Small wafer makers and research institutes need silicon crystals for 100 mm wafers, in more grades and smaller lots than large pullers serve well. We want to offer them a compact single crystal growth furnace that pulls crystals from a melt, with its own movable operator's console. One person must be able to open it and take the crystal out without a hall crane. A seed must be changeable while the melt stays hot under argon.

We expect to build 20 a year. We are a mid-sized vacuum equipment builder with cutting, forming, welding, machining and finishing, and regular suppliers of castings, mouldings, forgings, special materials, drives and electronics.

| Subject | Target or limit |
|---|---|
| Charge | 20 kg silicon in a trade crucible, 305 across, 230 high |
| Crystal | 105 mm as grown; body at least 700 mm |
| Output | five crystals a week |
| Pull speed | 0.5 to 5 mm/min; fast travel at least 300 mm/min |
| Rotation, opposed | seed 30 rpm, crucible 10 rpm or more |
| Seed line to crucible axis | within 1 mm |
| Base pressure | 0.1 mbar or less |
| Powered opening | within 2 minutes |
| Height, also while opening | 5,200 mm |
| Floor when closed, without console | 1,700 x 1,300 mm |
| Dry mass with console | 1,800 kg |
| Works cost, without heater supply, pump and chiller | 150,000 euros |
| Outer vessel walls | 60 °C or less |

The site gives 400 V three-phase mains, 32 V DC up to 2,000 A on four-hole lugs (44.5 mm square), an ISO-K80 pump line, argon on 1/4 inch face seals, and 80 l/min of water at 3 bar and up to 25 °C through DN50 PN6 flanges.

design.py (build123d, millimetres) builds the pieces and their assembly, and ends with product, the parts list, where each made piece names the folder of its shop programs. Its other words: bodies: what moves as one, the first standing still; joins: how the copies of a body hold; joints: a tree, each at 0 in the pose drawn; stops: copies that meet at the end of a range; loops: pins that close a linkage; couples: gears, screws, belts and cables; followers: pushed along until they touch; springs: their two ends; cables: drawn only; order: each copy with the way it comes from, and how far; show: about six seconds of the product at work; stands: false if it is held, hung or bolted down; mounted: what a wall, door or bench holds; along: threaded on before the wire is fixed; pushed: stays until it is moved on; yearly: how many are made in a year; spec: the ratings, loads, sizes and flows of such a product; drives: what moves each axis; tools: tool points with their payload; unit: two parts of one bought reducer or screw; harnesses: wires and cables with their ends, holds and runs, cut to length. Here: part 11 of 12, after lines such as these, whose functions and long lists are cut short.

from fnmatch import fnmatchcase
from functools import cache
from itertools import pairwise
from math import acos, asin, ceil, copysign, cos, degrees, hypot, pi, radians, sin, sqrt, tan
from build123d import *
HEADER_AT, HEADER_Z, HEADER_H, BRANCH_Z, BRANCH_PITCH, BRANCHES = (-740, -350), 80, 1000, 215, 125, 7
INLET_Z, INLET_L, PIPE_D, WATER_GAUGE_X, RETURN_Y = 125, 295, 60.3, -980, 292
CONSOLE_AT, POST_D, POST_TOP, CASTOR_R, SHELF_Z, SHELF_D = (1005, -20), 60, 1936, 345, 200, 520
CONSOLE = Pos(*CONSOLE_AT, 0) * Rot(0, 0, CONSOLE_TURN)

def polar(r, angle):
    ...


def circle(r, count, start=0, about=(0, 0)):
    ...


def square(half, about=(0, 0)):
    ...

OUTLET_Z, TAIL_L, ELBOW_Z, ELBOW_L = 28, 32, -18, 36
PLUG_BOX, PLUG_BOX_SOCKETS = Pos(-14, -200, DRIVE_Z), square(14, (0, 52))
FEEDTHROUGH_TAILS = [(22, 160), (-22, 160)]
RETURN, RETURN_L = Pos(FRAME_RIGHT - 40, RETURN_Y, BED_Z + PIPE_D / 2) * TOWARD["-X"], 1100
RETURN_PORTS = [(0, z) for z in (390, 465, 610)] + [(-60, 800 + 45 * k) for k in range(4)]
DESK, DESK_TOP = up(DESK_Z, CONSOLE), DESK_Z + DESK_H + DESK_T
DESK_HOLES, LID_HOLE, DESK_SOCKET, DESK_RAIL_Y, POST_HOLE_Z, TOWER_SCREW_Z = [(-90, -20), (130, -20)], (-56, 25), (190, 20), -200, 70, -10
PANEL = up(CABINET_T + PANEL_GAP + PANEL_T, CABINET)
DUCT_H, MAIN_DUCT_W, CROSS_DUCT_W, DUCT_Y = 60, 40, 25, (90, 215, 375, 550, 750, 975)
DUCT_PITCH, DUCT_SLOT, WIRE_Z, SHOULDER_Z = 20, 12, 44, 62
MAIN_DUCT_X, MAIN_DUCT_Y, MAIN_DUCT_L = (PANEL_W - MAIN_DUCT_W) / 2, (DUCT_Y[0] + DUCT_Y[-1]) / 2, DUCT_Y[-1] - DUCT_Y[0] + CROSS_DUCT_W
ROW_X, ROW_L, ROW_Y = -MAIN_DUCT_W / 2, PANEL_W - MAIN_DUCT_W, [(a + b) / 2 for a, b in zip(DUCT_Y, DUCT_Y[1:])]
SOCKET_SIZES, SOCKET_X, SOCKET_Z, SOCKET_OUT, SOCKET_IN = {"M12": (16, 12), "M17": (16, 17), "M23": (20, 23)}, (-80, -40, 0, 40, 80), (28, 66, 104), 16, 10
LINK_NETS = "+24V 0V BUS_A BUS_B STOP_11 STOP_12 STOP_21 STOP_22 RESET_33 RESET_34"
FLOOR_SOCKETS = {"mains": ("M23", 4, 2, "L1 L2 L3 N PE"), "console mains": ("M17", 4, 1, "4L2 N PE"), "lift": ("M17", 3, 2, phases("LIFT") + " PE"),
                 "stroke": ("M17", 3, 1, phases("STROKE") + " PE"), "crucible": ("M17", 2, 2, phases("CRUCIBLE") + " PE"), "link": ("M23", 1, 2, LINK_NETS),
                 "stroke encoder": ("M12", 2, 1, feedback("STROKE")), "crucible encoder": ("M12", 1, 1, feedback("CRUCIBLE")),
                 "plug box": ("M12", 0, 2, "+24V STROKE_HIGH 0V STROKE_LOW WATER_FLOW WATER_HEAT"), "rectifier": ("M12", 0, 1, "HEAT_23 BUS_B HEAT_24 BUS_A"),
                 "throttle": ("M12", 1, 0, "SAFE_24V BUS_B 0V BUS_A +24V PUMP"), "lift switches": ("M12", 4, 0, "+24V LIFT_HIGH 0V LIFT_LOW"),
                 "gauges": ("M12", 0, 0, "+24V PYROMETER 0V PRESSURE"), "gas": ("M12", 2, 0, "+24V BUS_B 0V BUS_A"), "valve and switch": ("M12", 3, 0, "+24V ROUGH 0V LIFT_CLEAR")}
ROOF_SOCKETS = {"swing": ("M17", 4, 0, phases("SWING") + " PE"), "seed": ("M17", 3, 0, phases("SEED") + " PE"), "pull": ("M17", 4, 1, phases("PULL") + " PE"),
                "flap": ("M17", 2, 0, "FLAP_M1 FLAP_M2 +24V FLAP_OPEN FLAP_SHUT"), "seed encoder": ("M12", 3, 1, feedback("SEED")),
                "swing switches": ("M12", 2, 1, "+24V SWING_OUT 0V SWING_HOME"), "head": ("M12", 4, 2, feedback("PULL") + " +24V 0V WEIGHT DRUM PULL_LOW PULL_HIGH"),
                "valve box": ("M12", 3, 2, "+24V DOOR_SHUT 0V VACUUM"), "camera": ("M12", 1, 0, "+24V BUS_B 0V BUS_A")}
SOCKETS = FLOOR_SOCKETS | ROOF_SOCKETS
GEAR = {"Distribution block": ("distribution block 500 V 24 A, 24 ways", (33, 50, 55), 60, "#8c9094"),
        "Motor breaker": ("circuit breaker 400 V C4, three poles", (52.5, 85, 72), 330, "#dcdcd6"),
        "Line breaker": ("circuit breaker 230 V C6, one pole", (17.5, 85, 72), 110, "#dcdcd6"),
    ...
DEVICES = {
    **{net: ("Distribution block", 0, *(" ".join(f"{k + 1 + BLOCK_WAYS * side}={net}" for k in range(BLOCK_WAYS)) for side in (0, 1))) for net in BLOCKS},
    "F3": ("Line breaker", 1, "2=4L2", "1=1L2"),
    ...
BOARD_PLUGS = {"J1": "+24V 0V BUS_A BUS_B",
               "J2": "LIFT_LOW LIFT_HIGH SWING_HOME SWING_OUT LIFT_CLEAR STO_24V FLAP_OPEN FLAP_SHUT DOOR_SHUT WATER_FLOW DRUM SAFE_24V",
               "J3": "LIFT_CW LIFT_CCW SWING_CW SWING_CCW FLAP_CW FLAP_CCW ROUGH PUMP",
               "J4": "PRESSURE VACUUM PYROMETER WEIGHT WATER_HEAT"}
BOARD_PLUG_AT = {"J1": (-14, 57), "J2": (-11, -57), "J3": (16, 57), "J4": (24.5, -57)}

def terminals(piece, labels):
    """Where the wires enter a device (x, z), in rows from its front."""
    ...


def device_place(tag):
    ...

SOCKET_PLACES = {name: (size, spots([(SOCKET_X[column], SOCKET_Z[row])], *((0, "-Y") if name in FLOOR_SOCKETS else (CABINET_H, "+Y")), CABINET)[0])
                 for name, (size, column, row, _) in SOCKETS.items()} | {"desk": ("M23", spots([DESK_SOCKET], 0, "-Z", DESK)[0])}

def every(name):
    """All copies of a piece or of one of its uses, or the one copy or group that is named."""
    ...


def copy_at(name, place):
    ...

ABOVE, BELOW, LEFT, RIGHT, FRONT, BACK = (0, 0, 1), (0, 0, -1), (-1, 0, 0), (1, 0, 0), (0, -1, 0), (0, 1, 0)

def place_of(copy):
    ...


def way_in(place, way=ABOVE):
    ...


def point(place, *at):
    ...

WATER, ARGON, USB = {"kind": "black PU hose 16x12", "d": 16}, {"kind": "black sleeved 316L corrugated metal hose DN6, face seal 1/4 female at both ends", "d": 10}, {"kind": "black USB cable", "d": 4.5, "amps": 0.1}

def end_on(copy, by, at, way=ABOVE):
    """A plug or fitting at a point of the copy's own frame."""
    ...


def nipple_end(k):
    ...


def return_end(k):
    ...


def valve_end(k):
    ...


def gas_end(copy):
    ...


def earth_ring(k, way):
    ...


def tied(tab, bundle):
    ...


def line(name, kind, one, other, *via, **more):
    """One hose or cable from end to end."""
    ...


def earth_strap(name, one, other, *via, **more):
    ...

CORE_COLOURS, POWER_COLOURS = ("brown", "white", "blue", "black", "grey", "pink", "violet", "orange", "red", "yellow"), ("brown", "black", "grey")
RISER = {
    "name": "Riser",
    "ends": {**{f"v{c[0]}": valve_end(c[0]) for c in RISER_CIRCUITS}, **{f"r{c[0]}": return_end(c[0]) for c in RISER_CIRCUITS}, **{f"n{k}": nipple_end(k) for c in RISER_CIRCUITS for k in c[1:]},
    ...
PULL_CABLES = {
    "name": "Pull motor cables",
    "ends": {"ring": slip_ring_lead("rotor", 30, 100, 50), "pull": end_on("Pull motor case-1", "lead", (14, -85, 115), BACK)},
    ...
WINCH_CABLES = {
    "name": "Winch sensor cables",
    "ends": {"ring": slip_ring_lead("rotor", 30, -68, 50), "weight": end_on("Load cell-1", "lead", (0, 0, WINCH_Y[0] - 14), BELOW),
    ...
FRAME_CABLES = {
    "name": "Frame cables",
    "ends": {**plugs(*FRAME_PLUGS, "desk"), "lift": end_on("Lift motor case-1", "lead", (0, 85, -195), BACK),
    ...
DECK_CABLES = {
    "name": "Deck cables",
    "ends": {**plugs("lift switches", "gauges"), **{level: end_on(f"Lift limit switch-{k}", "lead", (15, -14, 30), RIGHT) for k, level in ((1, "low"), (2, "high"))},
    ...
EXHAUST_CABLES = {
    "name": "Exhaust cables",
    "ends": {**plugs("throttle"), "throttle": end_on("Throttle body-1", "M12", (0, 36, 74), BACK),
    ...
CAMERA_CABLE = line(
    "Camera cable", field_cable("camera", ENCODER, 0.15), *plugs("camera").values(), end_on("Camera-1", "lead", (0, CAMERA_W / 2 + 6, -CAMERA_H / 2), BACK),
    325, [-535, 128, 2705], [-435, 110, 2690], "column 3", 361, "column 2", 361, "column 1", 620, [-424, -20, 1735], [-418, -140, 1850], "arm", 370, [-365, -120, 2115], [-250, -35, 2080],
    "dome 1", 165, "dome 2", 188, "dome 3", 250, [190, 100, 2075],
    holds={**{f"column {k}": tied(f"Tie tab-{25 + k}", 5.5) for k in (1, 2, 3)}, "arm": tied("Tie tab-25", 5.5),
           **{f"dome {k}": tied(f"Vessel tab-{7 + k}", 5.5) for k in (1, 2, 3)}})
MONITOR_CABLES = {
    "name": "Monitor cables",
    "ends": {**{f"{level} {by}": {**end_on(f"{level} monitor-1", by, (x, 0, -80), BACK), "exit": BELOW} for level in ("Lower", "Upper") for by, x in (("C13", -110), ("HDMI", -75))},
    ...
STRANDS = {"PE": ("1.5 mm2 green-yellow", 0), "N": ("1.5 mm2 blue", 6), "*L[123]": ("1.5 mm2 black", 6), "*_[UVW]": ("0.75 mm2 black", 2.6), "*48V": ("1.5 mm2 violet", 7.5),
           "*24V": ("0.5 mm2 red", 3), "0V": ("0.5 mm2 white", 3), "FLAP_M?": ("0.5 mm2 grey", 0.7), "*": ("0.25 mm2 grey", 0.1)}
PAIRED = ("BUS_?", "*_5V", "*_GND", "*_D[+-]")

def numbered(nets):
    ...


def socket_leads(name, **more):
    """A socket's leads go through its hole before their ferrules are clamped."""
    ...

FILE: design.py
def screw_terminals(copy, way, labels, places):
    """An end of ferrules, and its nets by label."""
    nets = dict(label.split("=") for label in labels.split())
    middle = [sum(along) / len(places) for along in zip(*places)]
    return {**end_on(copy, "ferrule", middle, way), "pins": {label: point(place_of(copy), *at) for label, at in zip(nets, places)}}, nets


def device_ends(tag):
    piece, _, *sides = DEVICES[tag]
    return {f"{tag} {word}": screw_terminals(copy_at(piece, device_place(tag)), (0, side, 0), labels, [(x, side * GEAR[piece][1][1] / 2, z) for x, z in terminals(piece, labels)])
            for word, side, labels in zip(("top", "bottom"), (1, -1), sides) if labels}


def wired(name, ends, **more):
    """A harness that joins all terminals of each net: each to a way of the net's distribution block if it has one, else one to the next."""
    pins, wires, pairs = {}, [], {}
    for end, (_, nets) in ends.items():
        for pin, net in nets.items():
            pins.setdefault(net, []).append((end, pin))
    for net, members in pins.items():
        ways = {side: [m for m in members if m[0] == f"{net} {side}"] for side in ("top", "bottom")}
        others = [m for m in members if m not in ways["top"] + ways["bottom"]]
        links = [(ways["bottom" if m[0] in (*FLOOR_SOCKETS, "earth") or not ways["top"] else "top"].pop(0), m) for m in others] if ways["top"] else zip(members, members[1:])
        for (a, pin_a), (b, pin_b) in links:
            if any(fnmatchcase(net, pattern) for pattern in PAIRED):
                pairs.setdefault((a, b), []).append([net, pin_a, pin_b, CORE_COLOURS[len(pairs[a, b])], 0.1])
            else:
                wires.append([net, f"{a}.{pin_a}", f"{b}.{pin_b}", *next(strand for pattern, strand in STRANDS.items() if fnmatchcase(net, pattern))])
    return {"name": name, "ends": {end: facts for end, (facts, _) in ends.items()}, "wires": wires,
            "cables": [{"kind": f"{len(cores)}x0.14 screened twisted pair cable", "from": a, "to": b, "cores": cores} for (a, b), cores in pairs.items()], **more}


def in_ducts(mouths):
    """Holds and runs that lead the wires of each end through the nearest slot of a cross duct, and on through the main duct."""
    holds, runs, stubs = {}, [], {k: [] for k in range(len(DUCT_Y))}

    def station(k, x):
        holds[f"duct {k + 1} at {x:g}"] = {"at": point(PANEL, x, DUCT_Y[k], WIRE_Z), "along": way_in(PANEL, BACK if x == MAIN_DUCT_X else RIGHT)}
        return f"duct {k + 1} at {x:g}"

    for end, mouth in mouths.items():
        x, y, z = (PANEL.inverse() * Pos(*mouth)).position
        k = min(stubs, key=lambda k: abs(DUCT_Y[k] - y))
        slot = min([ROW_X + DUCT_PITCH * n for n in range(-3, 4)] + [MAIN_DUCT_X] * (end in SOCKETS), key=lambda slot: abs(slot - x))
        slope = (z - WIRE_Z) / max(abs(y - DUCT_Y[k]), 1)
        way = [(24, WIRE_Z + 16 * slope)] if end in SOCKETS else [(26, z), (20, WIRE_Z)] if z > DUCT_H + 10 else [(15, WIRE_Z + 15 * slope)]
        stubs[k].append((slot, [end, 0, *(point(PANEL, slot, DUCT_Y[k] + copysign(off, y - DUCT_Y[k]), level) for off, level in way)]))
    for k, entering in stubs.items():
        stops = sorted({*sorted(slot for slot, _ in entering)[1:], MAIN_DUCT_X})
        runs += [{"via": via + [point(PANEL, slot, DUCT_Y[k], WIRE_Z)] * (slot < stops[0]) + [station(k, max(slot, stops[0]))], "dressed": True} for slot, via in entering]
        runs += [{"via": [station(k, a), b - a, station(k, b)], **({"dressed": True} if b == MAIN_DUCT_X else {"in": f"Cross duct-{k + 1}"})} for a, b in pairwise(stops)]
    runs += [{"via": [station(a, MAIN_DUCT_X), DUCT_Y[b] - DUCT_Y[a], station(b, MAIN_DUCT_X)], "in": "Main duct-1"} for a, b in pairwise(stubs)]
    return {"holds": holds, "runs": runs}


CABINET_ENDS = {
    **{name: (socket_leads(name), numbered(nets)) for name, (*_, nets) in FLOOR_SOCKETS.items()},
    "earth": (earth_ring(1, ABOVE), numbered("PE")),
    **{f"Q0 {word}": screw_terminals("Isolator-1", (side, 0, 0), labels, [(26 * side, y, -30) for y in (-12, 0, 12)])
       for word, side, labels in (("bottom", -1, "1=L1 3=L2 5=L3"), ("top", 1, "2=1L1 4=1L2 6=1L3"))},
    **{end: facts for tag in DEVICES if tag != "A1" for end, facts in device_ends(tag).items()},
    **{plug: ({"board": "Interface board-1", "ref": plug}, numbered(nets)) for plug, nets in BOARD_PLUGS.items()},
    "door switch": (end_on("Cabinet switch-1", "lead", (0, 0, -22), BELOW), numbered("DOOR_24V SAFE_24V GUARD_24V STO_24V")),
    "fan": (end_on("Cabinet fan-1", "lead", (40, -28, -20), RIGHT), numbered("+24V 0V")),
    **{name: (socket_leads(name), numbered(nets)) for name, (*_, nets) in ROOF_SOCKETS.items()},
}
CABINET_WIRING = wired("Cabinet wiring", CABINET_ENDS, after="Interface board-1", **in_ducts(
    {end: facts.get("at") or point(place_of("Interface board-1"), *BOARD_PLUG_AT[end], 22) for end, (facts, _) in CABINET_ENDS.items()}))
EARTH_STRAPS = [earth_strap("Door earth", earth_ring(2, BELOW), earth_ring(3, ABOVE), 165),
                earth_strap("Frame earth", earth_ring(4, BELOW), earth_ring(5, LEFT), 470, [-480, 205, 1200]),
                earth_strap("Desk earth", earth_ring(8, way_in(CONSOLE, LEFT)), earth_ring(9, way_in(CONSOLE, BACK)), 140, "post 1", 171, "post 2", 171, "post 3", 195, point(DESK, 60, 75, -40),
                            holds={f"post {k}": {"by": "tape", "on": "Console post-1", "at": point(CONSOLE, *polar(POST_D / 2 + 2.5, 60), SHELF_Z + 170 * k - 50), "along": ABOVE} for k in (1, 2, 3)})]
LINK_PINS = {str(k + 1): point(SOCKET_PLACES["desk"][1], *at, -SOCKET_IN) for k, at in enumerate(circle(8, 10))}
DESK_WIRING = wired(
    "Desk wiring",
    {"link": (socket_leads("desk", pins=LINK_PINS), numbered(LINK_NETS)), **device_ends("A1"),
     "start": screw_terminals("Start button-1", BELOW, "13=RESET_33 14=RESET_34", [(x, 0, -45) for x in (-7, 7)]),
     "mode": screw_terminals("Mode switch-1", BELOW, "13=+24V 14=MODE", [(x, 0, -45) for x in (-7, 7)]),
     "stop": screw_terminals("Stop button-1", BELOW, "11=STOP_11 12=STOP_12 21=STOP_21 22=STOP_22", [(x, y, -45) for x, y in square(5)]),
     "tower": (end_on("Tower base-1", "spring", (0, 0, -20), BELOW), numbered("0V GREEN AMBER RED BUZZER"))},
    after="Socket nut-1", holds={"right": tied(every("Tie tab")[-2], 7), "left": tied(every("Tie tab")[-1], 5)},
    runs=[*({"via": via, "cover": "ties"} for via in (["link", 235, "right", 165, "left", 230, "start"], ["right", 220, "stop"], ["right", 220, "mode"], ["right", 220, "A1 top"])),
          {"via": ["left", 1260, point(DESK, 0, -50, POST_HOLE_Z), point(DESK, 0, -15, POST_HOLE_Z), point(DESK, 0, 0, 200), "tower"], "cover": "sleeve"}])


def plug_box_end(socket):
    x, z = PLUG_BOX_SOCKETS[socket - 1]
    return {**end_on("Plug box-1", "M12 4", (x, -32, z), FRONT), "keyed": "label"}


def sensor_cable(name, signals, sensor, socket, *via):
    """From a sensor's lead to one of the plug box's sockets."""
    cores = [[net, str(k + 1), pin, CORE_COLOURS[int(pin) - 1], 0.05] for k, (net, pin) in enumerate(zip(["+24V", "0V", *signals.split()], "1342"))]
    return line(name, {"kind": f"{len(cores)}x0.25 screened cable", "cores": cores}, sensor, plug_box_end(socket), *via)


def stroke_switch_cable(k, level, length):
    return sensor_cable(f"{level.title()} stroke switch cable", f"STROKE_{level}", end_on(f"Stroke limit switch-{k}", "lead", (0, -28, 30), FRONT), k,
                        length, [-235, 90, 350], [-225, -150, 320], [-110, -290, 240])


def lance_end(k):
    return end_on(f"Electrode lance-{k}", "fitting", (ELBOW_L, 0, ELBOW_Z), RIGHT)


def tail_end(k):
    return end_on(f"Electrode tail-{k}", "fitting", (0, 0, TAIL_L))


def feedthrough_end(k):
    return end_on("Feedthrough case-1", "fitting", (FEEDTHROUGH_TAILS[k][0], 85, FEEDTHROUGH_TAILS[k][1]), BACK)


# The header's cut-out, the main jacket's and the seven flow switches lie in series, and hold the water relay K5
FLOW_CHAIN = ["sensor.3", "jacket.1", "jacket.3", *(f"flow {k + 1}.{pin}" for k in range(BRANCHES) for pin in (1, 2)), "plug.4"]
FLOW_NETS = [*(f"FLOW_{k}" for k in range(BRANCHES + 1)), "WATER_FLOW"]
WATER_INTERLOCK = {
    "name": "Water interlock",
    "ends": {"plug": plug_box_end(3), **{name: end_on(f"Water sensor-{k}", "lead", (0, 0, 70)) for k, name in ((1, "sensor"), (2, "jacket"))},
             **{f"flow {k + 1}": {**end_on(f"Flow switch-{k + 1}", "Superseal 2", (0, 20, 30), BACK), "keyed": "label"} for k in range(BRANCHES)}},
    "holds": {"fork": {"at": [-625, 255, 375], "along": [0.5, -1, 0]}, "rail": tied("Tie tab-31", 5), "barrel": tied("Vessel tab-11", 5),
              **{f"tape {k}": {"by": "tape", "on": "Return header-1", "at": point(RETURN, *polar(PIPE_D / 2 + 3, 40), z + (15 if angle else 45)), "along": LEFT}
                 for k, (angle, z) in enumerate(RETURN_PORTS, 1)}},
    "runs": [{"via": via, "cover": "sleeve"} for via in (
        ["plug", 1060, [-50, -340, 190], [-250, -290, 185], [-420, -120, 215], "fork"], ["fork", 90, "sensor"], ["fork", 215, [-625, 310, 330], [-630, 314, 250], f"tape {BRANCHES}"],
        *([f"tape {k}", b[1] - a[1] - 28 * (a[0] != b[0]), f"tape {k + 1}"] for k, (a, b) in enumerate(pairwise(RETURN_PORTS), 1)),
        ["tape 1", 895, [-60, 370, 240], [-110, 410, 340], [-220, 430, 760], "rail", 580, [-190, 410, 1280], "barrel", 370, [-210, 380, 1740], "jacket"],
        *([f"flow {k + 1}", 115, f"tape {k + 1}"] for k in range(BRANCHES)))],
    "wires": [["+24V", "plug.1", "sensor.1", "0.34 mm2 brown", 0.1], ["WATER_HEAT", "plug.2", "sensor.4", "0.34 mm2 white", 0.05],
              *(["0V", "plug.3", f"{sensor}.2", "0.34 mm2 blue", 0.05] for sensor in ("sensor", "jacket")),
              *([net, one, other, "0.34 mm2 black", 0.05] for net, one, other in zip(FLOW_NETS, FLOW_CHAIN[::2], FLOW_CHAIN[1::2]))],
}
HARNESSES = [
    RISER, WATER_INTERLOCK, PULL_CABLES, WINCH_CABLES, FRAME_CABLES, DECK_CABLES, EXHAUST_CABLES, CAMERA_CABLE, MONITOR_CABLES, CABINET_WIRING, *EARTH_STRAPS, DESK_WIRING,
    stroke_switch_cable(1, "LOW", 660), stroke_switch_cable(2, "HIGH", 915),
    line("Computer supply", {"kind": "3x0.75 mains cable", "d": 6.5, "amps": 1.1}, end_on("Power backup-1", "C13", (40, 150, 160), BACK), end_on("Computer-1", "C13", (40, 115, 200), BACK),
         430, point(CONSOLE, 80, 215, 375)),
    line("Network cable", {"kind": "black Cat6 patch cable", "d": 5.5}, end_on("Controller-1", "RJ45", (55, 0, 55), RIGHT), end_on("Computer-1", "RJ45", (40, 115, 300), BACK),
         745, *[point(DESK, *at) for at in ((150, -150, 70), (130, -35, 45), (130, -20, -30), (165, 110, -150), (205, 125, -270))], after="Socket nut-1"),
    line("Keyboard cable", USB, end_on("Keyboard-1", "lead", (127, -38, 0), BELOW), end_on("Computer-1", "USB-A", (-40, 115, 400), BACK),
         935, *[point(CONSOLE, *at) for at in ((50, -325, 980), (105, -318, 856), (70, -280, 780), (55, -120, 785), (90, 110, 720), (135, 125, 620))]),
    line("Mouse cable", USB, end_on("Mouse-1", "lead", (-58, 0, 8), LEFT), end_on("Computer-1", "USB-A", (40, 115, 400), BACK),
         410, *[point(CONSOLE, *at) for at in ((212, -280, 1055), (160, -150, 1075))], "lid", 580, *[point(CONSOLE, *at) for at in ((115, 105, 990), (240, 125, 720))],
         holds={"lid": tied("Tie mount-3", 4.5)}),
    line("Pendant cord", {"kind": "8x0.14 cable", "d": 5.5, "amps": 0.1}, end_on("Pendant-1", "lead", (-4, 0, -125), BELOW), end_on("Computer-1", "D-sub 9", (-40, 115, 300), BACK),
         740, *[point(CONSOLE, *at) for at in ((-150, -110, 520), (-90, -70, 465), (-60, 70, 475), (60, 170, 500))]),
    line("Dome to side window", WATER, nipple_end(8), nipple_end(14), 490, [100, 275, 2100], [230, 220, 2040]),
    line("Side to front window", WATER, nipple_end(13), nipple_end(16), 260, [255, -160, 2005]),
    line("Base feed", WATER, valve_end(3), nipple_end(2), 780, [-960, -335, 400], [-880, -280, 320], [-740, -270, 420], "leg", 540, [-660, -220, 890], [-520, -110, 915], "rail", 230,
         holds={"leg": tied("Tie tab-19", 16), "rail": tied("Tie tab-16", 16)}),
    line("Base to lower jacket", WATER, nipple_end(1), nipple_end(3), 880, [205, 140, 890], [110, 290, 805], [-70, 380, 785], [-172, 440, 860], "rail", 240, holds={"rail": tied("Tie tab-12", 16)}),
    line("Lower to main jacket", WATER, nipple_end(4), nipple_end(5), 680, [-100, 405, 1255], [-260, 290, 1300], [-385, 140, 1319]),
    line("Main jacket return", WATER, nipple_end(6), return_end(3), 390, [-290, 280, 1720], "barrel", 595, [-240, 390, 1330], "rail", 720, [-272, 400, 720], [-260, 300, 460],
         holds={"barrel": tied("Vessel tab-6", 16), "rail": tied("Tie tab-11", 16)}),
    line("Electrode feed", WATER, valve_end(2), lance_end(3), 845, [-955, -320, 290], [-880, -250, 240], [-715, -245, 370], [-690, -275, 590], "leg", 465, [-625, -230, 870], [-510, -160, 910], "rail", 235,
         holds={"leg": tied("Tie tab-20", 16), "rail": tied("Tie tab-17", 16)}),
    *(line(f"Electrode link {k}", WATER, tail_end(k), lance_end(k % 4 + 1), 142) for k in (3, 4, 1)),
    line("Electrode return", WATER, tail_end(2), return_end(2), 665, [-108, 240, 835], [-115, 285, 600]),
    line("Shaft feed", WATER, valve_end(1), end_on("Union body-1", "fitting", (60, 0, -76), RIGHT), 1100, [-950, -290, 205], [-860, -215, 185], [-600, -20, 180], [-420, 200, 178], "bed 1", 242, "bed 2",
         670, [220, 250, 175], [285, 110, 260], holds={"bed 1": tied("Tie tab-21", 16), "bed 2": tied("Tie tab-22", 16)}),
    line("Shaft to feedthrough", WATER, end_on("Union body-1", "fitting", (60, 0, -48), RIGHT), feedthrough_end(0), 600, [125, 70, 340], [50, 200, 410], [15, 200, 560]),
    line("Feedthrough return", WATER, feedthrough_end(1), return_end(1), 700, [-30, 230, 680], [-60, 380, 600], [-45, 320, 450]),
    *(line(name, ARGON, gas_end(f"Gas hose end-{k}"), {"by": "open", "at": [-880, y, 5], "out": RIGHT}, length) for name, k, y, length in (("Argon supply", 3, 500, 390), ("Neck argon supply", 4, 470, 365))),
]

product = {
    "name": "Single crystal growth furnace",
    "yearly": 20,
